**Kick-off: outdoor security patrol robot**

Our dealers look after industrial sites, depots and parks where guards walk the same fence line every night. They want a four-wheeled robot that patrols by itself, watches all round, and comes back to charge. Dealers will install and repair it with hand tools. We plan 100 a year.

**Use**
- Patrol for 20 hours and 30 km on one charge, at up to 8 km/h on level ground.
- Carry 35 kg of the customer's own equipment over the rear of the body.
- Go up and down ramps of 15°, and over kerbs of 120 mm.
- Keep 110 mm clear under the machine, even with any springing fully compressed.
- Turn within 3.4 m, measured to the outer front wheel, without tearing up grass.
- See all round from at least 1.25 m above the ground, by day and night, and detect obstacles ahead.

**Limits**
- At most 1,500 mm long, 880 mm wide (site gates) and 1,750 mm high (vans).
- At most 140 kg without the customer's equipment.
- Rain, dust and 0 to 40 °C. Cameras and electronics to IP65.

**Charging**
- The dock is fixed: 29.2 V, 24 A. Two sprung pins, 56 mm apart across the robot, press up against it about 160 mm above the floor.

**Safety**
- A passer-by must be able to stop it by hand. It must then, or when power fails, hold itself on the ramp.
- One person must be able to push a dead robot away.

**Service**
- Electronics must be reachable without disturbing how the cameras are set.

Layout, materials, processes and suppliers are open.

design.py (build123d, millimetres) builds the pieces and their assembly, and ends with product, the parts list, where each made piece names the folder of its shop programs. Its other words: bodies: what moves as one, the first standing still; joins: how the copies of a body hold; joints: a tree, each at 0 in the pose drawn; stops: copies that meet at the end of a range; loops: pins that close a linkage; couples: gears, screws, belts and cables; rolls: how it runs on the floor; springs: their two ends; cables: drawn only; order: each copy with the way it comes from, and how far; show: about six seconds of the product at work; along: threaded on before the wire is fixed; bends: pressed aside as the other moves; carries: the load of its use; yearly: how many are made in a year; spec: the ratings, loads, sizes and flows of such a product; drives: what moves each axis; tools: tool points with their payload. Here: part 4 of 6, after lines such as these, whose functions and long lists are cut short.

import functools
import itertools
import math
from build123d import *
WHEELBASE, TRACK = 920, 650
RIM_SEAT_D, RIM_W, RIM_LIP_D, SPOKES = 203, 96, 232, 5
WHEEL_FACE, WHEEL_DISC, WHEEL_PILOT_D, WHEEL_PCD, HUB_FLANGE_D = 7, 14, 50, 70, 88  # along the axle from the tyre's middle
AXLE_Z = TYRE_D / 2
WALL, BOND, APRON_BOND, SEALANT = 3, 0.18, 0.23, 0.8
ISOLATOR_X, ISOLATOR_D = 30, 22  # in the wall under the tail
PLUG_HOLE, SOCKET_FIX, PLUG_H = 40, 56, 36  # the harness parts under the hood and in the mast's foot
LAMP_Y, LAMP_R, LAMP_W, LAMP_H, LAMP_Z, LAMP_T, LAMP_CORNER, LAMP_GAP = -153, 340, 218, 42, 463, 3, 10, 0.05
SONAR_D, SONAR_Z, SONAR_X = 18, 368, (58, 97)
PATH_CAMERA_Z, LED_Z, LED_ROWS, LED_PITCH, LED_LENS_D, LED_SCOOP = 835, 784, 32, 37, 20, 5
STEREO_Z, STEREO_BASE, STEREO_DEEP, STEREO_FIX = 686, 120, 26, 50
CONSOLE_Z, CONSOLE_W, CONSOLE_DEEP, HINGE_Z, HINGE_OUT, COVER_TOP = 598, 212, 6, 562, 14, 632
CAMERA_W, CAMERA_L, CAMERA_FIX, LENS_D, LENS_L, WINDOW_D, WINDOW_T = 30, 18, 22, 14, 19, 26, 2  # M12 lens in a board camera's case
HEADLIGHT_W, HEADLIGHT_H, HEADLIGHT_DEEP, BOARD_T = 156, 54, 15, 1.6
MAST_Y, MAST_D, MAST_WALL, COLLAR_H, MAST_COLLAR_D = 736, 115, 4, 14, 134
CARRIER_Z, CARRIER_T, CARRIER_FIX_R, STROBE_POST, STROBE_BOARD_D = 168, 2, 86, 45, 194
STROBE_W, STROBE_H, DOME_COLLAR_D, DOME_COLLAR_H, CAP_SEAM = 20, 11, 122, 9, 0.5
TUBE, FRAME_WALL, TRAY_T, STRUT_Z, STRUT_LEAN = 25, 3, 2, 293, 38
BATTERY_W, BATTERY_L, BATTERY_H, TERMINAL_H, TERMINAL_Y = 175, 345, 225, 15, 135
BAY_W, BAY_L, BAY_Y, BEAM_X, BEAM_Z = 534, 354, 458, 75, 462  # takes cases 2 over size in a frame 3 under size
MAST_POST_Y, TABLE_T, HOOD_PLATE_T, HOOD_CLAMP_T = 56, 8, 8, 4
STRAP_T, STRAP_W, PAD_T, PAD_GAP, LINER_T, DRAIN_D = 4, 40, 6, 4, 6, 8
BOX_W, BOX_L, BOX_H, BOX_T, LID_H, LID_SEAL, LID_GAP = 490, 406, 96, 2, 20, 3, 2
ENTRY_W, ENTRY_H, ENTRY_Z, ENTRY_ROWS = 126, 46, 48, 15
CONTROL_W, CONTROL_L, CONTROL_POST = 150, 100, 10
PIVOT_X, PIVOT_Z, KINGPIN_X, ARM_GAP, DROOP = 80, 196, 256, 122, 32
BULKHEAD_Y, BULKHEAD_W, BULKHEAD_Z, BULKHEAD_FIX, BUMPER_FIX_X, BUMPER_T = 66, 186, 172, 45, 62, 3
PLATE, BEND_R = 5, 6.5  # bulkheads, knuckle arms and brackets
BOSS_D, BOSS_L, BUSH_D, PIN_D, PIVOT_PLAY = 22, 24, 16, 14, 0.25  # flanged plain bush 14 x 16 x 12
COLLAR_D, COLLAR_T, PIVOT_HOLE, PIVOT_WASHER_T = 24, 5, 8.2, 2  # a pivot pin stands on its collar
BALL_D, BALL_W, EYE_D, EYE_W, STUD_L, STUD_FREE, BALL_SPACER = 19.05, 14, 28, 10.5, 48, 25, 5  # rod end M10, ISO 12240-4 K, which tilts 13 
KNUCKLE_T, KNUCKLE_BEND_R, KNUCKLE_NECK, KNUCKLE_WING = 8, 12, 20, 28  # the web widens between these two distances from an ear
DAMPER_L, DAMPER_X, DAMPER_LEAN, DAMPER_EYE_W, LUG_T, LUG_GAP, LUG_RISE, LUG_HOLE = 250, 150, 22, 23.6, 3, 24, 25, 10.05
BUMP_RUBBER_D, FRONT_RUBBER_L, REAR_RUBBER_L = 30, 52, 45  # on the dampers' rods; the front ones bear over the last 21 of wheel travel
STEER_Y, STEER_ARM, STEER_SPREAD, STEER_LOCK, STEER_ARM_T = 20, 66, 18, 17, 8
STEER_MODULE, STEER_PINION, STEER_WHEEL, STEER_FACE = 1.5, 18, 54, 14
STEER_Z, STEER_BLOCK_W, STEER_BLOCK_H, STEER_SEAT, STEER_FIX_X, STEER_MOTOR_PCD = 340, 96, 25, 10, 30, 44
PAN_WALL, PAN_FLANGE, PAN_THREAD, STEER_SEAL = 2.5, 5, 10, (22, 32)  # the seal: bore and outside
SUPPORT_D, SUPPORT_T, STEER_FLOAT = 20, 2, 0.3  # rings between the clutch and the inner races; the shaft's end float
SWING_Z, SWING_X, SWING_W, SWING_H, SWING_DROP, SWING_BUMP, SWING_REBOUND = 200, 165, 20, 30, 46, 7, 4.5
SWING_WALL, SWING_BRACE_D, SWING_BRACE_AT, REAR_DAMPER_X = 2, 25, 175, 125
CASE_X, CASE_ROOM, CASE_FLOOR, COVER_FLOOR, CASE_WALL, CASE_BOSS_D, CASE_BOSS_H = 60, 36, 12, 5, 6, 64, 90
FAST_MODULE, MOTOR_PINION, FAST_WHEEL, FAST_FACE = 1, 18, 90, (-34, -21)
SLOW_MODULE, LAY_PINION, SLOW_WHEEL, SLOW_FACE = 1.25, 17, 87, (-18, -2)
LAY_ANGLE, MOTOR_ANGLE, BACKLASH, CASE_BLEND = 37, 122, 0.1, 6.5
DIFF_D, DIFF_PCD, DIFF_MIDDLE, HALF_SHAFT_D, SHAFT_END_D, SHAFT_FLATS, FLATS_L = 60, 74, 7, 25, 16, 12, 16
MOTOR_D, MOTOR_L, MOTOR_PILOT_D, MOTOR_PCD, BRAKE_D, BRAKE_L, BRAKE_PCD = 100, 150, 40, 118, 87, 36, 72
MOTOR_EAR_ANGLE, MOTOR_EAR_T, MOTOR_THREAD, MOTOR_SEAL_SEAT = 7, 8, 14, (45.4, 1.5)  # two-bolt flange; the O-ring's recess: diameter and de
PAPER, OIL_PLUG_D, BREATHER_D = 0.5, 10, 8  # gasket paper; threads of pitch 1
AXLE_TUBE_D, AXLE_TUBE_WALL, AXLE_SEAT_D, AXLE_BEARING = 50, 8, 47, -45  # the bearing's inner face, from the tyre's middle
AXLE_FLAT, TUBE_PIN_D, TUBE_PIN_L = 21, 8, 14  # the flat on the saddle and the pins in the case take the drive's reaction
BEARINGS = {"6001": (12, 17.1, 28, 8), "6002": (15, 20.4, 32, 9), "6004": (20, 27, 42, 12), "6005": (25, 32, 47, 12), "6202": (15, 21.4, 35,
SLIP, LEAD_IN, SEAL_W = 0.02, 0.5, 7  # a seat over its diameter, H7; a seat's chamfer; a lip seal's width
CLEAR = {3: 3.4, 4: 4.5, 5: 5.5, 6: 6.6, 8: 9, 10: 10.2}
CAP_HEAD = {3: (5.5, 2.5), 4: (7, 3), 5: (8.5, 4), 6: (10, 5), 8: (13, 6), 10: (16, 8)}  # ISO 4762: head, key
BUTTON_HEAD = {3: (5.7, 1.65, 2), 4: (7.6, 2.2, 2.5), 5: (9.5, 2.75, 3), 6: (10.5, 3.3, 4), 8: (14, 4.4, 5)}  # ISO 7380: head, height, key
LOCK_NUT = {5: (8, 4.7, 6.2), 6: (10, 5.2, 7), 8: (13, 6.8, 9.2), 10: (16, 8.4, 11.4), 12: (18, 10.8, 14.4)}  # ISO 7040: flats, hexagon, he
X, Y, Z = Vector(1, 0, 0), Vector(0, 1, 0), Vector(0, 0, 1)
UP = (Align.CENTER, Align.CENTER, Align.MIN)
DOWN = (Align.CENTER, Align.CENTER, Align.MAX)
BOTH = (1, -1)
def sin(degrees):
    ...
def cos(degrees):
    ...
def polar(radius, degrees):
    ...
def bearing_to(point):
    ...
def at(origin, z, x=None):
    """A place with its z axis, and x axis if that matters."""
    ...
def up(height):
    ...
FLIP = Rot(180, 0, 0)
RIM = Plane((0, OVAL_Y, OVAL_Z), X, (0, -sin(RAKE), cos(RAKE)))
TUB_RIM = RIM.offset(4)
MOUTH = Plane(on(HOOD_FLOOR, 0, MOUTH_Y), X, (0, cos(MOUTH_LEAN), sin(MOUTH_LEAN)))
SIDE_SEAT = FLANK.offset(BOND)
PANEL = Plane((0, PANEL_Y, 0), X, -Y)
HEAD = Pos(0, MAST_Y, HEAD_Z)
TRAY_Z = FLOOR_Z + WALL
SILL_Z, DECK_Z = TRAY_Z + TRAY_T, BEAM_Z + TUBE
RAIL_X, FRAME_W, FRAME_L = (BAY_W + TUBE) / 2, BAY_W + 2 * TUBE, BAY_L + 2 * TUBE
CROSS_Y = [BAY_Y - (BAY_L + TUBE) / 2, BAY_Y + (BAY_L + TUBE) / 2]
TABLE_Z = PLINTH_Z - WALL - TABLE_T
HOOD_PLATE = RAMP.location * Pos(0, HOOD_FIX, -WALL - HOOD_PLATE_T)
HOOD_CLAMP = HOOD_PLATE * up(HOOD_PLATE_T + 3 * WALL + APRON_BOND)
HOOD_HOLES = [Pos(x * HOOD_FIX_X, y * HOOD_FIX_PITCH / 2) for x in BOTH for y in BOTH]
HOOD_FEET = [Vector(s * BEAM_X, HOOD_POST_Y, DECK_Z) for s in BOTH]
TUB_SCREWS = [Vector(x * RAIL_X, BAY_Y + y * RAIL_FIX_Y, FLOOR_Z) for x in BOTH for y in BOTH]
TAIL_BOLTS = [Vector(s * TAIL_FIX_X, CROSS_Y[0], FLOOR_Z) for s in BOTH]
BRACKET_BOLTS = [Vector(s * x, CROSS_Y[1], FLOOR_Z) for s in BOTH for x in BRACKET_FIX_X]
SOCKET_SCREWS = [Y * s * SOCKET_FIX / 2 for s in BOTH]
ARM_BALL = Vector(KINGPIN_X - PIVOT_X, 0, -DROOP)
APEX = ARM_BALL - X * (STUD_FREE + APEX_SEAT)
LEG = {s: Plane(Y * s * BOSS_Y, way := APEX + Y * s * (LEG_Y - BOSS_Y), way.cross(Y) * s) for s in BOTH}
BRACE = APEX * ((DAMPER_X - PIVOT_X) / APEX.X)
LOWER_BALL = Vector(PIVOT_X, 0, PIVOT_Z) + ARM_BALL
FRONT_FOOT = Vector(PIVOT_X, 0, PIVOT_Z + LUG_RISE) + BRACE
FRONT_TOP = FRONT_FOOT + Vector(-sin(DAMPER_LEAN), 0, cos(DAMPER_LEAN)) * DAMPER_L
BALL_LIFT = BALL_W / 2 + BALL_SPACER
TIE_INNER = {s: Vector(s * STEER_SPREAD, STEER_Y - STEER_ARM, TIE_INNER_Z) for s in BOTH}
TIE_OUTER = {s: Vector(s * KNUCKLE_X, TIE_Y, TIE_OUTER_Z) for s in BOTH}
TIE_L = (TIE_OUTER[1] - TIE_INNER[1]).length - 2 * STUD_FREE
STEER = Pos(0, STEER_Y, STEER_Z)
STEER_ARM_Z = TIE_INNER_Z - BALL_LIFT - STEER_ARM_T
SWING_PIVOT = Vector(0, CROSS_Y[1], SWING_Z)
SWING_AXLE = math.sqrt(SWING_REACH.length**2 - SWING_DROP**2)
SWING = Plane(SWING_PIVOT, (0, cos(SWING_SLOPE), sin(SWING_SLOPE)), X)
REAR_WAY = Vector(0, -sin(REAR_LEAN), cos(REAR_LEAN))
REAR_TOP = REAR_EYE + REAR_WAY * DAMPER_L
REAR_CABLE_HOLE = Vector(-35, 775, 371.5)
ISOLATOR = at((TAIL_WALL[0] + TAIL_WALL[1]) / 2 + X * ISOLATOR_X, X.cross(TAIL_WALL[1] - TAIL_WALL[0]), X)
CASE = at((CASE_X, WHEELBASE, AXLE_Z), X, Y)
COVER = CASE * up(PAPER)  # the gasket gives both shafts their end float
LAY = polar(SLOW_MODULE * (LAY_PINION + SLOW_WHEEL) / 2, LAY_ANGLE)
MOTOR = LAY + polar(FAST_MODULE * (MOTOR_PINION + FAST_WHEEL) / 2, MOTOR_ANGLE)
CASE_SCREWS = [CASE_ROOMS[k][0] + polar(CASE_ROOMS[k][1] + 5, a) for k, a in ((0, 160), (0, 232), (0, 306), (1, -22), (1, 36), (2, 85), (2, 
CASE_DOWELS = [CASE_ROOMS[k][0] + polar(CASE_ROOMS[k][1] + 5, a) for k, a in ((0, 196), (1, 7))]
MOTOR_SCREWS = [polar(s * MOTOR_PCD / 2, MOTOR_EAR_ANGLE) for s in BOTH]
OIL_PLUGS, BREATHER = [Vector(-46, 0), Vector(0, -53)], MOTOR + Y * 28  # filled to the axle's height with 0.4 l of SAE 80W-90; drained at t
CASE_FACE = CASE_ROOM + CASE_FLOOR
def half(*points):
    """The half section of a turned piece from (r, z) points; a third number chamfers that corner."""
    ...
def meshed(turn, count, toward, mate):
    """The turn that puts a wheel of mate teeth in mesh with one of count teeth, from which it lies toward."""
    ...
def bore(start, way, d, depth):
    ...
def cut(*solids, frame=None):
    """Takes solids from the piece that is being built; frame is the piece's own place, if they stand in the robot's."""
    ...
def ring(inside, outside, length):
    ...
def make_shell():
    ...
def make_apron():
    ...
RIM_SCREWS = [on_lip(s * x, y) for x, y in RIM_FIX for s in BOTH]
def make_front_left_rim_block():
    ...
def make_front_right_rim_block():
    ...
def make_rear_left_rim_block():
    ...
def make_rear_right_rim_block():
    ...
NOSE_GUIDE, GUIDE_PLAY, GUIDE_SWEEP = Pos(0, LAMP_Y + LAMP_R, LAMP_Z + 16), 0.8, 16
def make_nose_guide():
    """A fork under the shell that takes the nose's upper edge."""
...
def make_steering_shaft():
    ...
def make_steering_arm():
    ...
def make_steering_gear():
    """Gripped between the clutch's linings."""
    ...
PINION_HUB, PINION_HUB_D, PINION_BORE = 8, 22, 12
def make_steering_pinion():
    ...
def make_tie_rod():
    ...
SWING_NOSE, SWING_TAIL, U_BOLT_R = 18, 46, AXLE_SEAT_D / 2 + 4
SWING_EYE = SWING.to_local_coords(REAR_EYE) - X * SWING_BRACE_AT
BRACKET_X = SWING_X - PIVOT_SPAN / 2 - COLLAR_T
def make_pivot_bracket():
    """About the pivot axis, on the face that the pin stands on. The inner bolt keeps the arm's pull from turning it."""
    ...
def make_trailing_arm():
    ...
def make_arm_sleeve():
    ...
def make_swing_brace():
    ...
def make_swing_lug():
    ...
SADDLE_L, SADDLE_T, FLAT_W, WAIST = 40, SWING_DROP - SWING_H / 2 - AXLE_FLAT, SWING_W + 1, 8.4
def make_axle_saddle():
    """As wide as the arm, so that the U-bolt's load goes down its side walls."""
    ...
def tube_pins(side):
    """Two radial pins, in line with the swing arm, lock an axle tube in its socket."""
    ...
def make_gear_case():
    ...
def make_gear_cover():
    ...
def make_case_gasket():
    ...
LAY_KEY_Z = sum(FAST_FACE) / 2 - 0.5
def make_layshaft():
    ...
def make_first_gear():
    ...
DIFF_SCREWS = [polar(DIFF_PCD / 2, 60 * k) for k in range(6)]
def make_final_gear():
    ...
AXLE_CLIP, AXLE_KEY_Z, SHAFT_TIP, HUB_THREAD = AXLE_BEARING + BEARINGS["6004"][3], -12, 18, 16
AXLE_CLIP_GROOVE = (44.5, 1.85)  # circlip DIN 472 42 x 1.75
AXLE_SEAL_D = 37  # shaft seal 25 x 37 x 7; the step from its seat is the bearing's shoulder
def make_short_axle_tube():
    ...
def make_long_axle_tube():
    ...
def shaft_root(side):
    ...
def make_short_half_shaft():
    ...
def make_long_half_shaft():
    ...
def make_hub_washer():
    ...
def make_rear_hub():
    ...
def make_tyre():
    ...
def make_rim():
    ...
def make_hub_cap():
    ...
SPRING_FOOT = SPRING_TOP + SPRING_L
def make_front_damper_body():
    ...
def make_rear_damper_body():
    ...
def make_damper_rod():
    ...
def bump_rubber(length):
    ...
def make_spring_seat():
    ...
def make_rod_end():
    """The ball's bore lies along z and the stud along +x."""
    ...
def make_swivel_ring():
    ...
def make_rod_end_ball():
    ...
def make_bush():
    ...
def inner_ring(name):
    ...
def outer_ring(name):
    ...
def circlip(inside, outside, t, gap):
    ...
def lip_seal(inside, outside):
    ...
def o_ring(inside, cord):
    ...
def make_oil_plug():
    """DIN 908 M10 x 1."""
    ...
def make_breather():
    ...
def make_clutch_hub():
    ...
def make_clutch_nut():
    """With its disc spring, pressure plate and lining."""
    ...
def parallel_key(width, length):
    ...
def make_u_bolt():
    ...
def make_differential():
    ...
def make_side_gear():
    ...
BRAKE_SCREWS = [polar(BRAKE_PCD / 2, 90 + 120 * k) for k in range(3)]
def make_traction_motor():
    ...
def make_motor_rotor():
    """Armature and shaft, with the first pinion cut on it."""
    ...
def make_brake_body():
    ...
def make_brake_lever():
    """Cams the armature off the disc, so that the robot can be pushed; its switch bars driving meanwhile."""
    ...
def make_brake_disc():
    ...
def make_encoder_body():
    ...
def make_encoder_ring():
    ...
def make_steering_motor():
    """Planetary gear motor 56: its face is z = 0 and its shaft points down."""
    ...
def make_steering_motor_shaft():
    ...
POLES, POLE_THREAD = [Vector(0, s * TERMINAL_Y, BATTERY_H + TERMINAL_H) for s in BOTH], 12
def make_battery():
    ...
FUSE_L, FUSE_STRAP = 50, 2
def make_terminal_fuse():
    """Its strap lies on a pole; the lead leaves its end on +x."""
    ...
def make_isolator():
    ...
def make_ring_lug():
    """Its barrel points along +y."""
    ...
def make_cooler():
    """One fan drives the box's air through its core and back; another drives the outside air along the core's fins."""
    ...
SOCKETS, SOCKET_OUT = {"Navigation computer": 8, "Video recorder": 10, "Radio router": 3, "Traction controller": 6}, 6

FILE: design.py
def socket_at(name, k):
    """A power unit's k-th terminal, or the mouth of another unit's k-th socket: toward the box's middle, in two rows if there are many."""
    x, _, length, width, height = UNITS[name]
    if name in UNIT_TERMINALS:
        return Pos(*UNIT_TERMINALS[name][k][:2], height + SOCKET_OUT)
    way, count = -X * math.copysign(1, x), SOCKETS[name]
    return at(way * (length / 2 + SOCKET_OUT) + Y * (k - (count - 1) / 2) * width / (count + 0.5) + Z * (10 + 15 * (k % 2) if count > 6 else 14), way, Z)


def unit_feet(name):
    """The screws' holes, with room for the rivet nuts' heads."""
    cut(*(bore(p, Z, d, depth) for p in unit_holes(name) for d, depth in ((CLEAR[4], UNIT_FOOT), (10, 1.2))))


def power_unit(name, cover=None):
    _, _, length, width, height = UNITS[name]
    with BuildPart() as unit:
        Box(length, width, UNIT_FOOT, align=UP)
        fillet(unit.edges().filter_by(Axis.Z), 3)
        with BuildSketch():
            RectangleRounded(length - 2 * UNIT_FLANGE * (length > width), width - 2 * UNIT_FLANGE * (length < width), 3)
        extrude(amount=height)
        if cover:
            with Locations((0, -12, height)):
                Box(*cover, align=UP)
        add([bore((x, y, height), Z, d, SOCKET_OUT) for x, y, d in UNIT_TERMINALS[name]])
        unit_feet(name)
    return unit.part


def deck_unit(name, fins=0):
    _, _, length, width, height = UNITS[name]
    with BuildPart() as unit:
        Box(length, width, height, align=UP)
        fillet(unit.edges().filter_by(Axis.Z), 3)
        if fins:
            with Locations((0, 0, height)), GridLocations(0, width / (fins + 1), 1, fins):
                Box(length, width / (fins + 1) - 3, 12, align=DOWN, mode=Mode.SUBTRACT)
        with Locations(*(socket_at(name, k) for k in range(SOCKETS[name]))):
            Box(12, 14, SOCKET_OUT + 1, align=DOWN)
        with Locations(*(p + Z * UNIT_FOOT for p in unit_holes(name))):
            Box(UNIT_FLANGE, UNIT_FLANGE, height, align=UP, mode=Mode.SUBTRACT)
        unit_feet(name)
    return unit.part


SIREN_LEAD = at((-32, 6.5, 40), -X)


def make_siren():
    with BuildPart() as siren:
        Box(64, 56, 52, align=UP)
        fillet(siren.edges().filter_by(Axis.Z), 3)
        with Locations((0, 0, 52)):
            Cone(8, 24, 30, align=DOWN, mode=Mode.SUBTRACT)
        cut(*(bore(p, Z, 4, 10) for p in SIREN_SCREWS))
    return siren.part

# The leads' diameters in the box's front and rear entry: middle, upper and lower row, from the robot's right to its left; 0 is a blank
LEADS = [[(3, 3, 3, 3, 3, 3, 3, 5, 5, 4), (4, 4, 4, 3, 4, 3, 3, 3, 4, 6)], [(8, 8, 4, 4, 3, 4, 4), (4, 4, 4, 4, 4, 4, 4), (0, 0, 0, 0, 0, 8, 8, 8)]]


def entry_hole(end, row, k):
    count = len(LEADS[end][row])
    return Vector((1, -1)[end] * (k - (count - 1) / 2) * (ENTRY_W - 6) / count, (0, 1, -1)[row] * ENTRY_ROWS)


def cable_entry(end):
    with BuildPart() as entry:
        for z, more, t in ((0, 3, 3), (-BOX_T, 0, BOX_T), (-BOX_T - 2, 1.5, 2)):
            extrude(up(z) * entry_outline(more), t)
        for row, leads in enumerate(LEADS[end]):
            for k, d in enumerate(leads):
                if d:
                    with Locations(entry_hole(end, row, k)):
                        Hole(d / 2 + 0.1)
    return entry.part


def make_lid_seal():
    with BuildPart() as seal:
        Box(BOX_W, BOX_L, LID_SEAL, align=UP)
        Box(BOX_W - 16, BOX_L - 16, LID_SEAL, align=UP, mode=Mode.SUBTRACT)
    return seal.part


def make_battery_pad():
    with BuildPart() as pad:
        Box(PAD_L, 30, PAD_T, align=DOWN)
    return pad.part


def make_bay_liner():
    """Runs round the inside of the lower tubes and takes up the batteries' tolerance."""
    with BuildPart() as liner:
        Box(BAY_W, BAY_L, 15)
        Box(BAY_W - 2 * LINER_T, BAY_L - 2 * LINER_T, 15, mode=Mode.SUBTRACT)
    return liner.part


SOCKET_DEEP, PLUG_THREAD, SOCKET_GROOVE, HOOD_SOCKET_TOP = 12, 32, (37, 2.6, 5.3), 26


def socket_body():
    """Its flange lies under a plate, and its O-ring in the plate's hole."""
    with BuildPart() as socket:
        with BuildSketch():
            SlotCenterToCenter(SOCKET_FIX, 14, 90)
            Circle(PLUG_HOLE / 2 + 3)
            with Locations(*SOCKET_SCREWS):
                Circle(CLEAR[4] / 2, mode=Mode.SUBTRACT)
        extrude(amount=-3)
        add(bore(-Z * SOCKET_DEEP, Z, PLUG_HOLE - 1, SOCKET_DEEP + TABLE_T))
        cut(up(SOCKET_GROOVE[1]) * ring(SOCKET_GROOVE[0], PLUG_HOLE, SOCKET_GROOVE[2] - SOCKET_GROOVE[1]))
    return socket.part


def make_harness_socket():
    """Its mouth is level with the top of the mast table."""
    with BuildPart() as socket:
        add(socket_body())
        cut(bore(Z * TABLE_T, -Z, PLUG_THREAD, 9))
    return socket.part


def make_hood_socket():
    """Its mouth faces down, and its back stands in the hood."""
    with BuildPart() as socket:
        add([socket_body(), bore(Z * HOOD_SOCKET_TOP, -Z, PLUG_HOLE - 2, HOOD_SOCKET_TOP - TABLE_T)])
        cut(bore(-Z * SOCKET_DEEP, Z, PLUG_THREAD, 9))
    return socket.part


def make_harness_plug():
    with BuildPart() as part:
        revolve(half((0, -8), (PLUG_THREAD / 2, -8, 0.8), (PLUG_THREAD / 2, 0), (PLUG_HOLE / 2 - 1, 0), (PLUG_HOLE / 2 - 1, PLUG_H, 1), (0, PLUG_H)), Axis.Z)
    return part.part


def make_camera():
    with BuildPart() as camera:
        Box(CAMERA_W, CAMERA_W, CAMERA_L, align=DOWN)
        fillet(camera.edges().filter_by(Axis.Z), 3)
        revolve(half((0, 0), (LENS_D / 2, 0), (LENS_D / 2, LENS_L, 0.6), (5, LENS_L), (4, LENS_L - 1), (0, LENS_L - 0.3)), Axis.Z)
        cut(*(bore(Y * s * CAMERA_FIX / 2, -Z, 3, 7) for s in BOTH))
    return camera.part


def plug(d, length, flange_d, flange_t):
    """A round part that sits in a hole below z = 0, with a head above it."""
    with BuildPart() as part:
        revolve(half((0, -length), (d / 2, -length, 0.5), (d / 2, 0), (flange_d / 2, 0), (flange_d / 2, flange_t, flange_t * 0.6), (0, flange_t)), Axis.Z)
    return part.part


def make_light_pipe():
    with BuildPart() as pipe:
        with BuildSketch():
            SlotOverall(STROBE_W, STROBE_H)
        extrude(amount=2.5)
        chamfer(pipe.edges().group_by(Axis.Z)[-1], 1.5)
        revolve(half(*shank(8, 8), (0, 0)), Axis.Z)
    return pipe.part


def disc(d, t):
    with BuildPart() as part:
        Cylinder(d / 2, t, align=DOWN)
    return part.part


def make_sonar():
    with BuildPart() as sonar:
        revolve(half((0, -22), (SONAR_D / 2, -22, 1), (SONAR_D / 2, 0.1), (11, 0.1), (10, 2), (7.5, 2), (7, 1), (0, 1)), Axis.Z)
    return sonar.part


def make_led_lens():
    with BuildPart() as lens:
        revolve(half((0, -11.5), (5, -11.5), (LED_LENS_D / 2, -5.5), (LED_LENS_D / 2, 0), (4, 0), (3.5, -1.5), (0, -1)), Axis.Z)
    return lens.part


def panel_meter(w, h, columns=1, rows=1):
    """A meter or lamp panel, with its windows sunk in its bezel."""
    with BuildPart() as meter:
        Box(w + 4, h + 4, 2, align=UP)
        Box(w, h, 14, align=DOWN)
        with BuildSketch(Plane.XY.offset(2)), GridLocations(w / columns, h / rows, columns, rows):
            RectangleRounded(w / columns - 2, h / rows - 2, 2)
        extrude(amount=-0.5, mode=Mode.SUBTRACT)
    return meter.part


def make_key_switch():
    with BuildPart() as switch:
        add(plug(19, 24, 23, 4))
        with Locations((0, 0, 4)):
            Cylinder(6.5, 0.5, align=DOWN, mode=Mode.SUBTRACT)
            Box(2, 8, 16, align=DOWN, mode=Mode.SUBTRACT)
    return switch.part


def make_wireless_antenna():
    with BuildPart() as antenna:
        revolve(half((0, 0), (7, 0), (7, -14), (5, -18), (5, -330, 2), (0, -330)), Axis.Z)
        cut(bore((0, 0, 0), -Z, 4, 8))
    return antenna.part


def make_stop_body():
    with BuildPart() as body:
        revolve(half((0, -32), (8, -32, 0.5), (8, 0), (11, 0), (11, 8), (6.05, 8), (6.05, 2), (7, 2), (7, -4.1), (0, -4.1)), Axis.Z)
    return body.part


def make_stop_head():
    with BuildPart() as head:
        revolve(half((0, -1), (6.9, -1), (6.9, 2), (6, 2), (6, 14), (15, 14), (15, 23, 3), (0, 25)), Axis.Z)
    return head.part


def grommet(hole, inside, panel):
    with BuildPart() as part:
        r = hole / 2
        revolve(half((inside / 2, 2), (r + 3, 2, 0.8), (r + 3, 0), (r, 0), (r, -panel), (r + 2, -panel), (r + 2, -panel - 2, 1.2), (inside / 2, -panel - 2)), Axis.Z)
    return part.part


def make_insert():
    with BuildPart() as insert:
        Cylinder(2.5, 6, align=DOWN)
        Hole(2)
    return insert.part


def rivet_nut(plain, length, closed=False):
    """M4; its thread begins so far under the head."""
    end = [(0, -length), (0, 1.5 - length), (2, 1.5 - length)] if closed else [(2, -length)]
    with BuildPart() as nut:
        revolve(half((2.35, 1), (4.5, 1), (4.5, 0), (2.95, 0), (2.95, -length), *end, (2, -plain), (2.35, -plain)), Axis.Z)
    return nut.part


def hexagon(flats, start, length):
    with BuildPart() as part:
        with BuildSketch(Plane.XY.offset(start)):
            RegularPolygon(flats / 2, 6, major_radius=False)
        extrude(amount=length)
    return part.part


def shank(d, length):
    return [(0, -length), (d / 2, -length, min(0.12 * d, 0.6)), (d / 2, 0)]


@functools.cache
def cap_screw(d, length):
    head, key = CAP_HEAD[d]
    with BuildPart() as screw:
        revolve(half(*shank(d, length), (head / 2, 0), (head / 2, d, d / 10), (0, d)), Axis.Z)
        cut(hexagon(key, 0.45 * d, d))
    return screw.part


@functools.cache
def button_screw(d, length):
    head, high, key = BUTTON_HEAD[d]
    with BuildPart() as screw:
        revolve(half(*shank(d, length), (head / 2, 0), (head / 2, 0.15 * high), (0.4 * head, 0.65 * high), (0.22 * head, high), (0, high)), Axis.Z)
        cut(hexagon(key, 0.4 * high, high))
    return screw.part


@functools.cache
def hex_bolt(length):
    """ISO 4017 M8."""
    with BuildPart() as bolt:
        revolve(half(*shank(8, length), (0, 0)), Axis.Z)
        add(hexagon(13, 0, 5.3))
    return bolt.part


@functools.cache
def tapping_screw(length):
    """Pan head, 2.9."""
    with BuildPart() as screw:
        revolve(half((0, -length), (0.3, -length), (1.45, 2.3 - length), (1.45, 0), (2.75, 0), (2.75, 2.4, 1), (0, 2.4)), Axis.Z)
        with Locations((0, 0, 2.4)), PolarLocations(0, 2, 0, 180):
            Box(3, 0.7, 1.3, align=DOWN, mode=Mode.SUBTRACT)
    return screw.part


def make_shoulder_screw():
    """ISO 7379, 10 x 30, M8; z = 0 is the shoulder's end."""
    with BuildPart() as screw:
        revolve(half(*shank(8, 13), (4.99, 0), (4.99, 30), (8, 30), (8, 37, 0.7), (0, 37)), Axis.Z)
        cut(hexagon(5, 32.8, 5))
    return screw.part


def make_set_screw():
    with BuildPart() as screw:
        revolve(half(*shank(5, 5), (0, 0)), Axis.Z)
        cut(hexagon(2.5, -2, 3))
    return screw.part


@functools.cache
def nut(d, flats, high, collar=0):
    with BuildPart() as part:
        add(hexagon(flats, 0, high))
        if collar:
            revolve(half((0, high), (0.47 * flats, high), (0.4 * flats, collar), (0, collar)), Axis.Z)
        Hole(d / 2)
    return part.part


def lock_nut(d):
    return nut(d, *LOCK_NUT[d])


def standoff(d, flats, length, stud=0):
    with BuildPart() as post:
        add(hexagon(flats, 0, length))
        if stud:
            revolve(half(*shank(d, stud), (0, 0)), Axis.Z)
        cut(bore(Z * length, -Z, d, 10))
    return post.part


def dowel(d, length):
    with BuildPart() as pin:
        revolve(half((0, 0), (d / 2, 0, d / 10), (d / 2, length, d / 10), (0, length)), Axis.Z)
    return pin.part


# Places. Pairs go left, then right.
def spots(frame, points):
    return [frame * Pos(p) for p in points]


def shifted(places, *steps):
    return [place * step for place in places for step in steps]


def under(depth):
    """On the far side of a wall, facing away from it."""
    return up(-depth) * FLIP


def turned(degrees):
    return Rot(0, 0, degrees)


HERE = Location()
SIDES = [HERE, turned(180)]
LEVELS = [SILL_Z + TUBE / 2, BEAM_Z + TUBE / 2]
DECK = up(DECK_Z + BOX_T)
TUB_FIXINGS, TAIL_FIXINGS, BRACKET_FIXINGS, BUMPER_FIXINGS = (shifted(spots(HERE, points), FLIP) for points in (TUB_SCREWS, TAIL_BOLTS, BRACKET_BOLTS, BUMPER_BOLTS))
STRUTS = [at((x * BEAM_X, BAY_Y + y * FRAME_L / 2, STRUT_Z), (0, y * sin(STRUT_LEAN), cos(STRUT_LEAN)), X * y) for y in (-1, 1) for x in BOTH]
SOCKET_PLATES = [HOOD_PLATE, Pos(0, MAST_Y, TABLE_Z)]
HARNESS_PLUGS = [SOCKET_PLATES[0] * under(SOCKET_DEEP), SOCKET_PLATES[1] * up(TABLE_T)]
BEAM_FIXINGS = [Pos(x * BEAM_X, y * BULKHEAD_FIX, DECK_Z) for x in BOTH for y in BOTH]
STRAP_FIXINGS = [Pos(s * RAIL_X, BAY_Y, DECK_Z + STRAP_T) for s in BOTH]
BLOCK_FIXINGS = [Pos(0, s * 16, BULKHEAD_Z - BUMPER_T) * FLIP for s in BOTH]
CONTACT_PLACES = shifted(spots(HERE, CONTACTS), up(-BUMPER_T - 2))
RING_LUGS = spots(up(CONTACT_BLOCK_T + STUD_WASHER_T + STUD_NUT_H), CONTACTS)
FUSES = [Pos(s * BATTERY_W, BAY_Y, SILL_Z) * Pos(POLES[s > 0]) * turned(90 - 90 * s) for s in BOTH]  # on the plus poles of batteries 1 and 3
CONTROL_POSTS = spots(DECK * Pos(CONTROL_AT), CONTROL_HOLES)
RIGHT_SEAT = Plane(*(Vector(-v.X, v.Y, v.Z) * s for v, s in ((SIDE_SEAT.origin, 1), (SIDE_SEAT.x_dir, -1), (SIDE_SEAT.z_dir, 1))))

ARMS = [side * Pos(PIVOT_X, 0, PIVOT_Z + lift) for lift in (0, ARM_GAP) for side in SIDES]
BRACKETS = [Pos(SWING_PIVOT) * side * Pos(X * BRACKET_X) for side in SIDES]
PIVOTS = shifted(ARMS, *(at(Y * s * BULKHEAD_Y, -Y * s, Z) for s in BOTH)) + shifted(BRACKETS, at((0, 0, 0), X, Z))
BOSSES = shifted(PIVOTS, up(COLLAR_T + 1 + PIVOT_PLAY))
KNUCKLES = shifted(SIDES, Pos(LOWER_BALL))
TIES = [at(TIE_INNER[s], (way := TIE_OUTER[s] - TIE_INNER[s]).cross(Z).cross(way), way) for s in BOTH]
ARM_ENDS = shifted(ARMS, at(ARM_BALL, Z, -X))
ROD_ENDS = ARM_ENDS[2:] + shifted(TIES, Pos(X * (TIE_L + 2 * STUD_FREE)) * turned(180)) + TIES
BALLS = KNUCKLES + shifted(KNUCKLES, up(ARM_GAP) * FLIP) + [Pos(tie[s]) * FLIP for tie in (TIE_OUTER, TIE_INNER) for s in BOTH]  # z points to the plate
FRONT_DAMPERS = shifted(SIDES, at(FRONT_TOP, FRONT_TOP - FRONT_FOOT, X))
REAR_DAMPERS = [at(REAR_TOP + X * s * REAR_DAMPER_X, REAR_WAY, Y * s) for s in BOTH]
DAMPERS = FRONT_DAMPERS + REAR_DAMPERS
EYE_PINS = shifted(shifted(DAMPERS, up(-DAMPER_L)) + REAR_DAMPERS, at(Y * (LUG_GAP / 2 + LUG_T), -Y))
TOP_PINS = [at((s * FRONT_TOP.X, -BULKHEAD_Y - PLATE, FRONT_TOP.Z), -Y) for s in BOTH]
LUG_PAIR = [up(LUG_GAP / 2), up(-LUG_GAP / 2 - LUG_T)]
FRONT_WHEELS, REAR_WHEELS = ([at((s * TRACK / 2, y, AXLE_Z), X * s, Z) for s in BOTH] for y in (0, WHEELBASE))
WHEELS = FRONT_WHEELS + REAR_WHEELS
AXLE_SEATS = [SWING.location * Pos(SWING_AXLE, SWING_DROP, s * SWING_X) for s in BOTH]
AXLE_ENDS = [at(wheel.position, X * s, SWING.y_dir) for wheel, s in zip(REAR_WHEELS, BOTH)]
TUBE_PINS = shifted([COVER], *tube_pins(1)) + shifted([CASE], *tube_pins(-1))
OIL_PORTS = shifted(spots(CASE, OIL_PLUGS), under(CASE_FACE))
U_BOLT_NUTS = shifted(AXLE_SEATS, *(at((s * U_BOLT_R, -SWING_DROP - SWING_H / 2, 0), -Y) for s in BOTH))

STEER_PINION_AT = STEER * Pos(STEER_MOTOR) * turned(meshed(0, STEER_WHEEL, -90, STEER_PINION))
STEER_PINION_FOOT = STEER_PINION_AT * up(STEER_WHEEL_Z + STEER_FACE - STEER_SEAT) * FLIP
LAY_TURN = meshed(0, SLOW_WHEEL, LAY_ANGLE, LAY_PINION)
LAYSHAFT = CASE * Pos(LAY) * turned(LAY_TURN)
TRACTION = CASE * Pos(MOTOR) * up(-CASE_FACE)
ROTOR = TRACTION * turned(meshed(LAY_TURN, FAST_WHEEL, MOTOR_ANGLE, MOTOR_PINION))
BRAKE = TRACTION * under(MOTOR_L)
ENCODERS = [STEER * up(STEER_BLOCK_H), BRAKE * up(BRAKE_L)]
BEARING_PLACES = {
    "6002": [STEER],
    "6202": [STEER * up(PAN_BEARING_Z)],
    "6203": shifted(FRONT_WHEELS, *map(up, HUB_BEARINGS)),
    "6001": shifted([CASE * Pos(LAY)], under(CASE_ROOM), up(CASE_ROOM)),
    "6005": shifted([CASE], under(CASE_ROOM), up(CASE_ROOM)),
    "6004": shifted(REAR_WHEELS, up(AXLE_BEARING)),
}

FACE = PANEL.location
HEAD_EYES = [HEAD * eye for eye in EYES]
STEREO_EYES = [FACE * Pos(s * STEREO_BASE / 2, STEREO_Z) for s in BOTH]
CAMERAS = shifted(HEAD_EYES, up(EYE_BACK)) + shifted(STEREO_EYES, up(STEREO_FACE)) + [FACE * Pos(0, PATH_CAMERA_Z, PATH_FACE)]
CAMERA_SCREWS = [camera * Pos(0, s * CAMERA_FIX / 2, CARRIER_T if k < len(EYES) else CAMERA_PLATE_T) for k, camera in enumerate(CAMERAS) for s in BOTH]
PLATE_SCREWS = [FACE * Pos(s * fix / 2, z, face) * FLIP for fix, z, face in ((STEREO_FIX, STEREO_Z, STEREO_FACE), (PATH_FIX, PATH_CAMERA_Z, PATH_FACE)) for s in BOTH]
HEADLIGHT = FACE * Pos(0, LED_Z, -HEADLIGHT_DEEP - BOARD_T)
HINGE = FACE * Pos(0, HINGE_Z, HINGE_OUT)
CONSOLE = FACE * Pos(0, CONSOLE_Z, -CONSOLE_DEEP)
CARRIER = HEAD * up(CARRIER_Z)
STROBE_POSTS = spots(CARRIER * up(CARRIER_T), CARRIER_POSTS)


def copies(piece, places):
    return [place * piece for place in places]


if __name__ == "__main__":
    assembly = Compound(children=[
        Pos(0, BAY_Y, TRAY_Z) * make_battery_tray(),  # Battery tray-1
        at((-FRAME_W / 2, CROSS_Y[0], LEVELS[0]), X, Y) * make_front_sill(),  # Front sill-1
        at((-FRAME_W / 2, CROSS_Y[1], LEVELS[0]), X, Y) * make_rear_sill(),  # Rear sill-1
        *copies(make_top_member(), [at((-FRAME_W / 2, y, LEVELS[1]), X, Y) for y in CROSS_Y]),  # Top member
        *copies(make_side_rail(), [at((s * RAIL_X, BAY_Y - BAY_L / 2, z), Y, -X) for z in LEVELS for s in BOTH]),  # Side rail
        *copies(make_bay_post(), [Pos(s * x, y, SILL_Z + TUBE) for x in (BEAM_X, RAIL_X) for y in CROSS_Y for s in BOTH]),  # Bay post
        *copies(make_strut(), STRUTS),  # Strut
        *copies(make_front_beam(), [at((s * BEAM_X, -BULKHEAD_Y - PLATE, LEVELS[1]), Y, -X) for s in BOTH]),  # Front beam
        *copies(make_rear_beam(), [at((s * BEAM_X, CROSS_Y[1] + TUBE / 2, LEVELS[1]), Y, -X) for s in BOTH]),  # Rear beam
        *copies(make_mast_post(), [Pos(x * BEAM_X, MAST_Y + y * MAST_POST_Y, DECK_Z) for y in BOTH for x in BOTH]),  # Mast post
        *copies(make_hood_post(), spots(HERE, HOOD_FEET)),  # Hood post
        HOOD_PLATE * make_hood_plate(),  # Hood plate-1
        Pos(0, MAST_Y, TABLE_Z) * make_mast_table(),  # Mast table-1
        *copies(make_frame_lug(), shifted([at((s * REAR_DAMPER_X, CROSS_Y[1], LEVELS[1]), X, Y) for s in BOTH], *LUG_PAIR)),  # Frame lug
        *copies(make_rail_sleeve(), shifted(TUB_FIXINGS, up(-SILL)) + shifted(STRAP_FIXINGS, up(-STRAP_T - TUBE))),  # Rail sleeve
        *copies(make_floor_sleeve(), shifted(BRACKET_FIXINGS + TAIL_FIXINGS, up(-SILL))),  # Floor sleeve
        *copies(make_beam_sleeve(), shifted(BEAM_FIXINGS + spots(HERE, HOOD_FEET), up(-TUBE))),  # Beam sleeve
        *copies(make_tapped_sleeve(), spots(up(BEAM_Z), DECK_BOLTS)),  # Tapped sleeve
        SOCKET_PLATES[0] * make_hood_socket(),  # Hood socket-1
        SOCKET_PLATES[1] * make_harness_socket(),  # Harness socket-1
        *copies(o_ring(SOCKET_GROOVE[0], 2), shifted(SOCKET_PLATES, up(sum(SOCKET_GROOVE[1:]) / 2))),  # Socket seal
        *copies(button_screw(4, 10), shifted(SOCKET_PLATES, *(Pos(p) * under(3) for p in SOCKET_SCREWS))),  # Socket screw
        *copies(make_harness_plug(), HARNESS_PLUGS),  # Harness plug

        TUB_RIM.location * make_tub(),  # Tub-1
        ISOLATOR * make_isolator(),  # Isolator-1
        ISOLATOR * nut(ISOLATOR_D, 27, 5),  # Isolator nut-1
        *copies(ring(6.4, 18, 1.6), TUB_FIXINGS),  # Wide washer
        *copies(button_screw(6, 40), shifted(TUB_FIXINGS, up(1.6)) + STRAP_FIXINGS),  # Rail screw
        *copies(lock_nut(6), shifted(TUB_FIXINGS, under(SILL)) + shifted(STRAP_FIXINGS, under(STRAP_T + TUBE))),  # Rail nut
        *copies(make_battery(), [Pos(k * BATTERY_W, BAY_Y, SILL_Z) for k in (1, 0, -1)]),  # Battery
        *copies(make_terminal_fuse(), FUSES),  # Terminal fuse
        *copies(button_screw(8, 12), shifted(FUSES, up(FUSE_STRAP))),  # Pole screw
        Pos(0, BAY_Y, LEVELS[0]) * make_bay_liner(),  # Bay liner-1
        Pos(0, BAY_Y, STRAP_Z) * make_battery_strap(),  # Battery strap-1
        Pos(0, BAY_Y, STRAP_Z) * make_battery_pad(),  # Battery pad-1
        BOX * make_electronics_box(),  # Electronics box-1
        ENTRIES[0] * cable_entry(0),  # Front entry-1
        ENTRIES[1] * cable_entry(1),  # Rear entry-1
        LID * make_box_lid(),  # Box lid-1
        LID * up(BOX_T) * make_lid_seal(),  # Lid seal-1
        *copies(button_screw(4, 16), shifted(LID_NUTS, up(1 + BOX_T))),  # Lid screw
        *copies(cap_screw(8, 45), BEAM_FIXINGS),  # Beam bolt
        *copies(cap_screw(8, 45), shifted(spots(HERE, HOOD_FEET), under(TUBE))),  # Hood bolt
        *copies(cap_screw(8, 20), spots(DECK, DECK_BOLTS)),  # Box screw
        *copies(lock_nut(8), shifted(BEAM_FIXINGS, under(TUBE + PLATE))),  # Beam nut
        DECK * Pos(UNITS["Navigation computer"][:2]) * deck_unit("Navigation computer", 10),  # Navigation computer-1
        DECK * Pos(UNITS["Video recorder"][:2]) * deck_unit("Video recorder"),  # Video recorder-1
        DECK * Pos(UNITS["Radio router"][:2]) * deck_unit("Radio router"),  # Radio router-1
        DECK * Pos(UNITS["Traction controller"][:2]) * deck_unit("Traction controller", 9),  # Traction controller-1
        DECK * Pos(UNITS["Battery charger"][:2]) * power_unit("Battery charger"),  # Battery charger-1
        DECK * Pos(UNITS["Return bar"][:2]) * power_unit("Return bar"),  # Return bar-1
        DECK * Pos(UNITS["Fuse block"][:2]) * power_unit("Fuse block", FUSE_COVER),  # Fuse block-1
        DECK * Pos(UNITS["Power relay"][:2]) * power_unit("Power relay"),  # Power relay-1
        DECK * Pos(UNITS["Blocking diode"][:2]) * power_unit("Blocking diode"),  # Blocking diode-1
        DECK * Pos(UNITS["Main contactor"][:2]) * power_unit("Main contactor"),  # Main contactor-1
        DECK * Pos(UNITS["LED driver"][:2]) * power_unit("LED driver"),  # LED driver-1
        SIREN * make_siren(),  # Siren-1
        *copies(make_cooler(), COOLERS),  # Cooler
        *copies(button_screw(4, 10), shifted(COOLERS, *(Pos(p) * under(BOX_T) for p in COOLER_SCREWS))),  # Cooler screw
        *copies(button_screw(4, 10), shifted(spots(SIREN, SIREN_SCREWS), under(BOX_T))),  # Siren screw
        *copies(rivet_nut(5.5, 15, closed=True), spots(DECK, UNIT_SCREWS)),  # Closed rivet nut
        *copies(button_screw(4, 16), spots(DECK * up(UNIT_FOOT), UNIT_SCREWS)),  # Unit screw
        *copies(standoff(3, 5.5, CONTROL_POST), CONTROL_POSTS),  # Board standoff
        DECK * Pos(CONTROL_AT + Z * CONTROL_POST) * make_controller_board(),  # Controller board-1
        *copies(button_screw(3, 6), shifted(CONTROL_POSTS, under(BOX_T)) + shifted(CONTROL_POSTS, up(CONTROL_POST + BOARD_T))),  # Board screw
        at(REAR_CABLE_HOLE, -REAR_WAY) * grommet(32, 22, WALL),  # Tub grommet-1

        *copies(make_bulkhead(), SIDES),  # Bulkhead
        STEER * make_steering_housing(),  # Steering housing-1
        *copies(cap_screw(6, 16), shifted(SIDES, *(at((s * STEER_FIX_X, -BULKHEAD_Y - PLATE, STEER_SCREW_Z), -Y) for s in BOTH))),  # Housing screw
        STEER * make_steering_shaft(),  # Steering shaft-1
        Pos(0, STEER_Y, STEER_ARM_Z) * make_steering_arm(),  # Steering arm-1
        STEER * up(STEER_WHEEL_Z) * make_steering_gear(),  # Steering gear-1
        STEER * make_clutch_hub(),  # Clutch hub-1
        STEER * up(STEER_WHEEL_Z) * make_clutch_nut(),  # Clutch nut-1
        STEER * up(-PAPER) * make_pan_gasket(),  # Pan gasket-1
        STEER * make_steering_pan(),  # Steering pan-1
        STEER * up(PAN_SEAL_Z - SEAL_W) * lip_seal(*STEER_SEAL),  # Steering seal-1
        *copies(cap_screw(4, 12), shifted(spots(STEER, PAN_SCREWS), under(PAPER + PAN_FLANGE))),  # Pan screw
        *copies(dowel(5, 16), spots(STEER * up(-8), PAN_DOWELS)),  # Pan dowel
        STEER * Pos(STEER_SHAFT_D / 2 - STEER_KEY[2], 0, STEER_KEY_Z) * parallel_key(*STEER_KEY[:2]),  # Steering key-1
        *copies(ring(STEER_SHAFT_D, SUPPORT_D, SUPPORT_T), shifted([STEER], up(PAN_WELL), up(CLUTCH_TOP))),  # Support ring
        STEER * up(STEER_CLIP_Z) * circlip(STEER_GROOVE[0], 19, 1, 4),  # Shaft circlip-1
        STEER * Pos(STEER_MOTOR) * make_steering_motor(),  # Steering motor-1
        STEER_PINION_AT * make_steering_motor_shaft(),  # Steering motor shaft-1
        *copies(cap_screw(5, 12), shifted(spots(STEER * Pos(STEER_MOTOR), STEER_MOTOR_SCREWS), under(STEER_SEAT / 2))),  # Steering motor screw
        STEER_PINION_FOOT * make_steering_pinion(),  # Steering pinion-1
        STEER_PINION_FOOT * at((-PINION_HUB_D / 2, 0, -PINION_HUB / 2), -X) * make_set_screw(),  # Set screw-1
        ENCODERS[0] * make_encoder_body(),  # Steering encoder-1
        ENCODERS[0] * make_encoder_ring(),  # Steering encoder ring-1
        *copies(cap_screw(3, 8), shifted(ENCODERS, *(Pos(p + Z * 3) for p in ENCODER_SCREWS))),  # Encoder screw
        *copies(make_tie_rod(), shifted(TIES, at(X * STUD_FREE, X))),  # Tie rod

        *copies(make_pivot_boss(), BOSSES),  # Pivot boss

        *copies(make_bush(), shifted(BOSSES, FLIP, up(BOSS_L))),  # Bush
        *copies(make_pivot_pin(), PIVOTS),  # Pivot pin
        *copies(ring(8.4, COLLAR_D, PIVOT_WASHER_T), shifted(PIVOTS[:8], under(PLATE))),  # Pivot washer
        *copies(cap_screw(8, 20), shifted(PIVOTS[:8], under(PLATE + PIVOT_WASHER_T)) + shifted(PIVOTS[8:], under(PLATE))),  # Pivot screw
        *copies(make_wishbone_leg(), shifted(ARMS, *(leg.location for leg in LEG.values()))),  # Wishbone leg
        *copies(make_apex_bar(), shifted(ARMS[2:], at(APEX, X, Y))),  # Apex bar
        *copies(make_lower_apex_bar(), shifted(ARMS[:2], at(APEX, X, Y))),  # Lower apex bar
        *copies(make_swivel_housing(), ARM_ENDS[:2]),  # Swivel housing
        *copies(make_swivel_ring(), ARM_ENDS[:2]),  # Swivel ring
        *copies(make_rod_end_ball(), BALLS[:2]),  # Swivel ball
        *copies(make_wishbone_brace(), shifted(ARMS[:2], BRACE_AT)),  # Wishbone brace
        *copies(make_wishbone_lug(), shifted(shifted(ARMS[:2], at(BRACE, -Y, X)), *LUG_PAIR)),  # Wishbone lug
        *copies(make_rod_end(), ROD_ENDS),  # Rod end
        *copies(make_rod_end_ball(), BALLS[2:]),  # Rod end ball
        *copies(nut(10, 16, 5), shifted(ROD_ENDS, at(X * STUD_FREE, -X, Y))),  # Jam nut
        *copies(make_ball_spacer(), shifted(BALLS, up(BALL_LIFT) * FLIP) + shifted(BALLS, up(-BALL_LIFT))),  # Ball spacer
        *copies(cap_screw(10, 45), shifted(BALLS, under(BALL_LIFT))),  # Ball bolt
        *copies(lock_nut(10), shifted(BALLS[:4], up(BALL_LIFT + KNUCKLE_T)) + shifted(BALLS[4:6], up(BALL_LIFT + PLATE)) + shifted(BALLS[6:], up(BALL_LIFT + STEER_ARM_T))),  # Ball nut
        *copies(make_knuckle(), KNUCKLES),  # Knuckle
        *copies(make_knuckle_arm(), [Pos(TIE_OUTER[s] - Z * (BALL_LIFT + PLATE)) for s in BOTH]),  # Knuckle arm
        *copies(make_spindle(), FRONT_WHEELS),  # Spindle
        *copies(make_front_hub(), FRONT_WHEELS),  # Front hub
        *copies(make_bearing_spacer(), shifted(FRONT_WHEELS, up(HUB_BEARINGS[0] + BEARINGS["6203"][3]))),  # Bearing spacer
        *copies(ring(13, 24, 2.5), shifted(FRONT_WHEELS, up(HUB_END))),  # Spindle washer
        *copies(lock_nut(12), shifted(FRONT_WHEELS, up(HUB_END + 2.5))),  # Spindle nut
        *copies(make_hub_cap(), shifted(FRONT_WHEELS, up(HUB_NOSE))),  # Hub cap

        *copies(make_front_damper_body(), FRONT_DAMPERS),  # Front damper
        *copies(make_damper_rod(), FRONT_DAMPERS),  # Front damper rod
        *copies(bump_rubber(FRONT_RUBBER_L), FRONT_DAMPERS),  # Front bump rubber
        *copies(make_rear_damper_body(), REAR_DAMPERS),  # Rear damper
        *copies(make_damper_rod(), REAR_DAMPERS),  # Rear damper rod
        *copies(bump_rubber(REAR_RUBBER_L), REAR_DAMPERS),  # Bump rubber
        *copies(make_front_spring(), shifted(FRONT_DAMPERS, up(-SPRING_FOOT))),  # Front spring
        *copies(make_rear_spring(), shifted(REAR_DAMPERS, up(-SPRING_FOOT))),  # Rear spring
        *copies(make_spring_seat(), shifted(DAMPERS, under(SPRING_FOOT))),  # Spring seat
        *copies(make_shoulder_screw(), EYE_PINS),  # Eye pin
        *copies(lock_nut(8), shifted(EYE_PINS, FLIP)),  # Eye nut
        *copies(make_damper_spacer(), shifted(TOP_PINS, under(PLATE), up(-PLATE - 2 * BULKHEAD_Y))),  # Damper spacer
        *copies(make_eye_sleeve(), shifted(TOP_PINS, under(PLATE))),  # Eye sleeve
        *copies(cap_screw(10, 160), TOP_PINS),  # Damper bolt
        *copies(lock_nut(10), shifted(TOP_PINS, under(2 * (PLATE + BULKHEAD_Y)))),  # Damper nut

        *copies(make_pivot_bracket(), BRACKETS),  # Pivot bracket
        *copies(cap_screw(8, 50), shifted(BRACKET_FIXINGS, up(PLATE)) + shifted(TAIL_FIXINGS, up(BUMPER_T))),  # Floor bolt
        *copies(lock_nut(8), shifted(BRACKET_FIXINGS + TAIL_FIXINGS, under(SILL))),  # Floor nut
        *copies(make_trailing_arm(), [SWING.location * up(s * SWING_X) for s in BOTH]),  # Trailing arm
        SWING.location * Pos(SWING_BRACE_AT, 0, SWING_W / 2 - SWING_X) * make_swing_brace(),  # Swing brace-1
        *copies(make_swing_lug(), shifted([SWING.location * Pos(SWING_BRACE_AT, 0, s * REAR_DAMPER_X) * turned(bearing_to(SWING_EYE) - 90) for s in BOTH], *LUG_PAIR)),  # Swing lug
        *copies(make_axle_saddle(), shifted(AXLE_SEATS, Pos(0, -AXLE_FLAT - SADDLE_T / 2))),  # Axle saddle
        *copies(make_u_bolt(), AXLE_SEATS),  # U-bolt
        *copies(make_arm_sleeve(), shifted(U_BOLT_NUTS, FLIP)),  # Arm sleeve
        *copies(lock_nut(8), U_BOLT_NUTS),  # U-bolt nut

        CASE * make_gear_case(),  # Gear case-1
        CASE * make_case_gasket(),  # Case gasket-1
        COVER * make_gear_cover(),  # Gear cover-1
        *copies(ring(OIL_PLUG_D + 0.2, 13.5, 1), OIL_PORTS),  # Plug washer
        *copies(make_oil_plug(), shifted(OIL_PORTS, up(1))),  # Oil plug
        COVER * Pos(BREATHER + Z * (CASE_ROOM + COVER_FLOOR)) * make_breather(),  # Breather-1
        *copies(dowel(5, 16), spots(CASE * up(-8), CASE_DOWELS)),  # Case dowel
        *copies(cap_screw(5, 50), spots(COVER * up(CASE_ROOM + COVER_FLOOR), CASE_SCREWS)),  # Case screw
        LAYSHAFT * make_layshaft(),  # Layshaft-1
        LAYSHAFT * Pos(STEER_SHAFT_D / 2 - SMALL_KEY[2], 0, LAY_KEY_Z) * parallel_key(*SMALL_KEY[:2]),  # Gear key-1
        LAYSHAFT * up(FAST_FACE[0]) * make_first_gear(),  # First gear-1
        CASE * up(SLOW_FACE[0]) * make_final_gear(),  # Final gear-1
        CASE * make_differential(),  # Differential-1
        *copies(make_side_gear(), [wheel * up(shaft_root(s)) for wheel, s in zip(REAR_WHEELS, BOTH)]),  # Side gear
        *copies(cap_screw(6, 20), spots(CASE * up(SLOW_FACE[1] + 6), DIFF_SCREWS)),  # Differential screw
        TRACTION * make_traction_motor(),  # Traction motor-1
        ROTOR * make_motor_rotor(),  # Traction rotor-1
        TRACTION * up(MOTOR_SEAL_SEAT[1] / 2) * o_ring(MOTOR_PILOT_D, 2),  # Motor seal-1
        *copies(cap_screw(8, 20), shifted(spots(TRACTION, MOTOR_SCREWS), under(MOTOR_EAR_T))),  # Motor screw
        BRAKE * make_brake_body(),  # Brake-1
        BRAKE * make_brake_lever(),  # Brake lever-1
        ROTOR * under(MOTOR_L) * make_brake_disc(),  # Brake disc-1
        *copies(cap_screw(4, 45), shifted(spots(TRACTION, BRAKE_SCREWS), under(MOTOR_L + BRAKE_L))),  # Brake screw
        ENCODERS[1] * make_encoder_body(),  # Motor encoder-1
        ENCODERS[1] * make_encoder_ring(),  # Motor encoder ring-1
        AXLE_ENDS[0] * make_short_axle_tube(),  # Short axle tube-1
        AXLE_ENDS[1] * make_long_axle_tube(),  # Long axle tube-1
        *copies(dowel(TUBE_PIN_D, TUBE_PIN_L), shifted(TUBE_PINS, FLIP)),  # Tube pin
        REAR_WHEELS[0] * make_short_half_shaft(),  # Short half shaft-1
        REAR_WHEELS[1] * make_long_half_shaft(),  # Long half shaft-1
        *copies(lip_seal(HALF_SHAFT_D, AXLE_SEAL_D), shifted(REAR_WHEELS, under(1 - AXLE_BEARING))),  # Shaft seal
        *copies(circlip(37, AXLE_CLIP_GROOVE[0], 1.75, 9), shifted(REAR_WHEELS, up(AXLE_CLIP))),  # Bore circlip
        *copies(parallel_key(*AXLE_KEY[:2]), shifted(REAR_WHEELS, Pos(BEARINGS["6004"][0] / 2 - AXLE_KEY[2], 0, AXLE_KEY_Z))),  # Hub key
        *copies(make_rear_hub(), REAR_WHEELS),  # Rear hub
        *copies(make_hub_washer(), shifted(REAR_WHEELS, up(SHAFT_TIP + 1))),  # Hub washer
        *copies(ring(8.7, 13.5, 2.5), shifted(REAR_WHEELS, up(SHAFT_TIP + 1 + PLATE))),  # Wedge washer
        *copies(hex_bolt(20), shifted(REAR_WHEELS, up(SHAFT_TIP + 1 + PLATE + 2.5))),  # Hub bolt

        *copies(inner_ring("6002"), BEARING_PLACES["6002"]),  # Inner ring 6002
        *copies(outer_ring("6002"), BEARING_PLACES["6002"]),  # Outer ring 6002
        *copies(inner_ring("6202"), BEARING_PLACES["6202"]),  # Inner ring 6202
        *copies(outer_ring("6202"), BEARING_PLACES["6202"]),  # Outer ring 6202
        *copies(inner_ring("6203"), BEARING_PLACES["6203"]),  # Inner ring 6203
        *copies(outer_ring("6203"), BEARING_PLACES["6203"]),  # Outer ring 6203
        *copies(inner_ring("6001"), BEARING_PLACES["6001"]),  # Inner ring 6001
        *copies(outer_ring("6001"), BEARING_PLACES["6001"]),  # Outer ring 6001
        *copies(inner_ring("6005"), BEARING_PLACES["6005"]),  # Inner ring 6005
        *copies(outer_ring("6005"), BEARING_PLACES["6005"]),  # Outer ring 6005
        *copies(inner_ring("6004"), BEARING_PLACES["6004"]),  # Inner ring 6004
        *copies(outer_ring("6004"), BEARING_PLACES["6004"]),  # Outer ring 6004

        *copies(make_rim(), WHEELS),  # Rim
        *copies(make_tyre(), [at(wheel.position, -X, Z) for wheel in WHEELS]),  # Tyre
        *copies(hex_bolt(25), shifted(WHEELS, *(Pos(polar(WHEEL_PCD / 2, 360 * k / SPOKES) + Z * (WHEEL_FACE + WHEEL_DISC)) for k in range(SPOKES)))),  # Wheel bolt

        HERE * make_skid_plate(),  # Skid plate-1
        *copies(button_screw(8, 20), shifted(BUMPER_FIXINGS, up(BUMPER_T))),  # Skid screw
        *copies(lock_nut(8), shifted(BUMPER_FIXINGS, under(PLATE))),  # Skid nut
        up(BULKHEAD_Z) * make_contact_block(),  # Contact block-1
        *copies(make_charging_contact(), CONTACT_PLACES),  # Charging contact
        *copies(ring(8.4, 16, STUD_WASHER_T), spots(up(CONTACT_BLOCK_T), CONTACTS)),  # Stud washer
        *copies(nut(8, 13, STUD_NUT_H), shifted(RING_LUGS, up(-STUD_NUT_H))),  # Stud nut
        *copies(make_ring_lug(), RING_LUGS),  # Ring lug
        *copies(ring(8.4, 18, DISC_SPRING_T), shifted(RING_LUGS, up(RING_LUG_T))),  # Spring washer
        *copies(lock_nut(8), shifted(RING_LUGS, up(RING_LUG_T + DISC_SPRING_T))),  # Contact nut
        TUB_RIM.location * make_nose(),  # Nose-1
        *copies(button_screw(5, 16), shifted(NOSE_SCREWS, up(BUMPER_T)) + BLOCK_FIXINGS),  # Nose screw
        *copies(ring(5.3, 10, 1), shifted(NOSE_SCREWS, under(WALL))),  # Nose washer
        *copies(lock_nut(5), shifted(NOSE_SCREWS, under(WALL + 1)) + shifted(BLOCK_FIXINGS, under(BUMPER_T + CONTACT_BLOCK_T))),  # Nose nut
        *copies(make_sonar(), SONARS),  # Sonar
        *copies(disc(SONAR_D, 20), STATUS_LEDS),  # Status lamp
        Pos(0, LAMP_Y + LAMP_R, LAMP_Z - LAMP_H / 2) * make_status_lens(),  # Status lens-1

        RIM.location * make_shell(),  # Shell-1
        RIM.location * make_apron(),  # Apron-1
        RIM_SCREWS[0] * make_front_left_rim_block(),  # Front left rim block-1
        RIM_SCREWS[1] * make_front_right_rim_block(),  # Front right rim block-1
        RIM_SCREWS[2] * make_rear_left_rim_block(),  # Rear left rim block-1
        RIM_SCREWS[3] * make_rear_right_rim_block(),  # Rear right rim block-1
        *copies(button_screw(4, 10), RIM_SCREWS),  # Rim screw
        NOSE_GUIDE * make_nose_guide(),  # Nose guide-1
        SIDE_SEAT.location * make_left_side_panel(),  # Left side panel-1
        RIGHT_SEAT.location * make_right_side_panel(),  # Right side panel-1
        MOUTH.location * make_hood(),  # Hood-1
        HOOD_CLAMP * make_hood_clamp(),  # Hood clamp-1
        HOOD_PLATE * up(HOOD_PLATE_T) * ring(37.2, PLUG_HOLE + 0.3, 13),  # Plug seal-1
        *copies(button_screw(6, 20), shifted([HOOD_CLAMP * up(HOOD_CLAMP_T)], *HOOD_HOLES)),  # Hood screw
        MOUTH.location * make_visor(),  # Visor-1
        MOUTH.location * make_visor_sealant(),  # Visor sealant-1
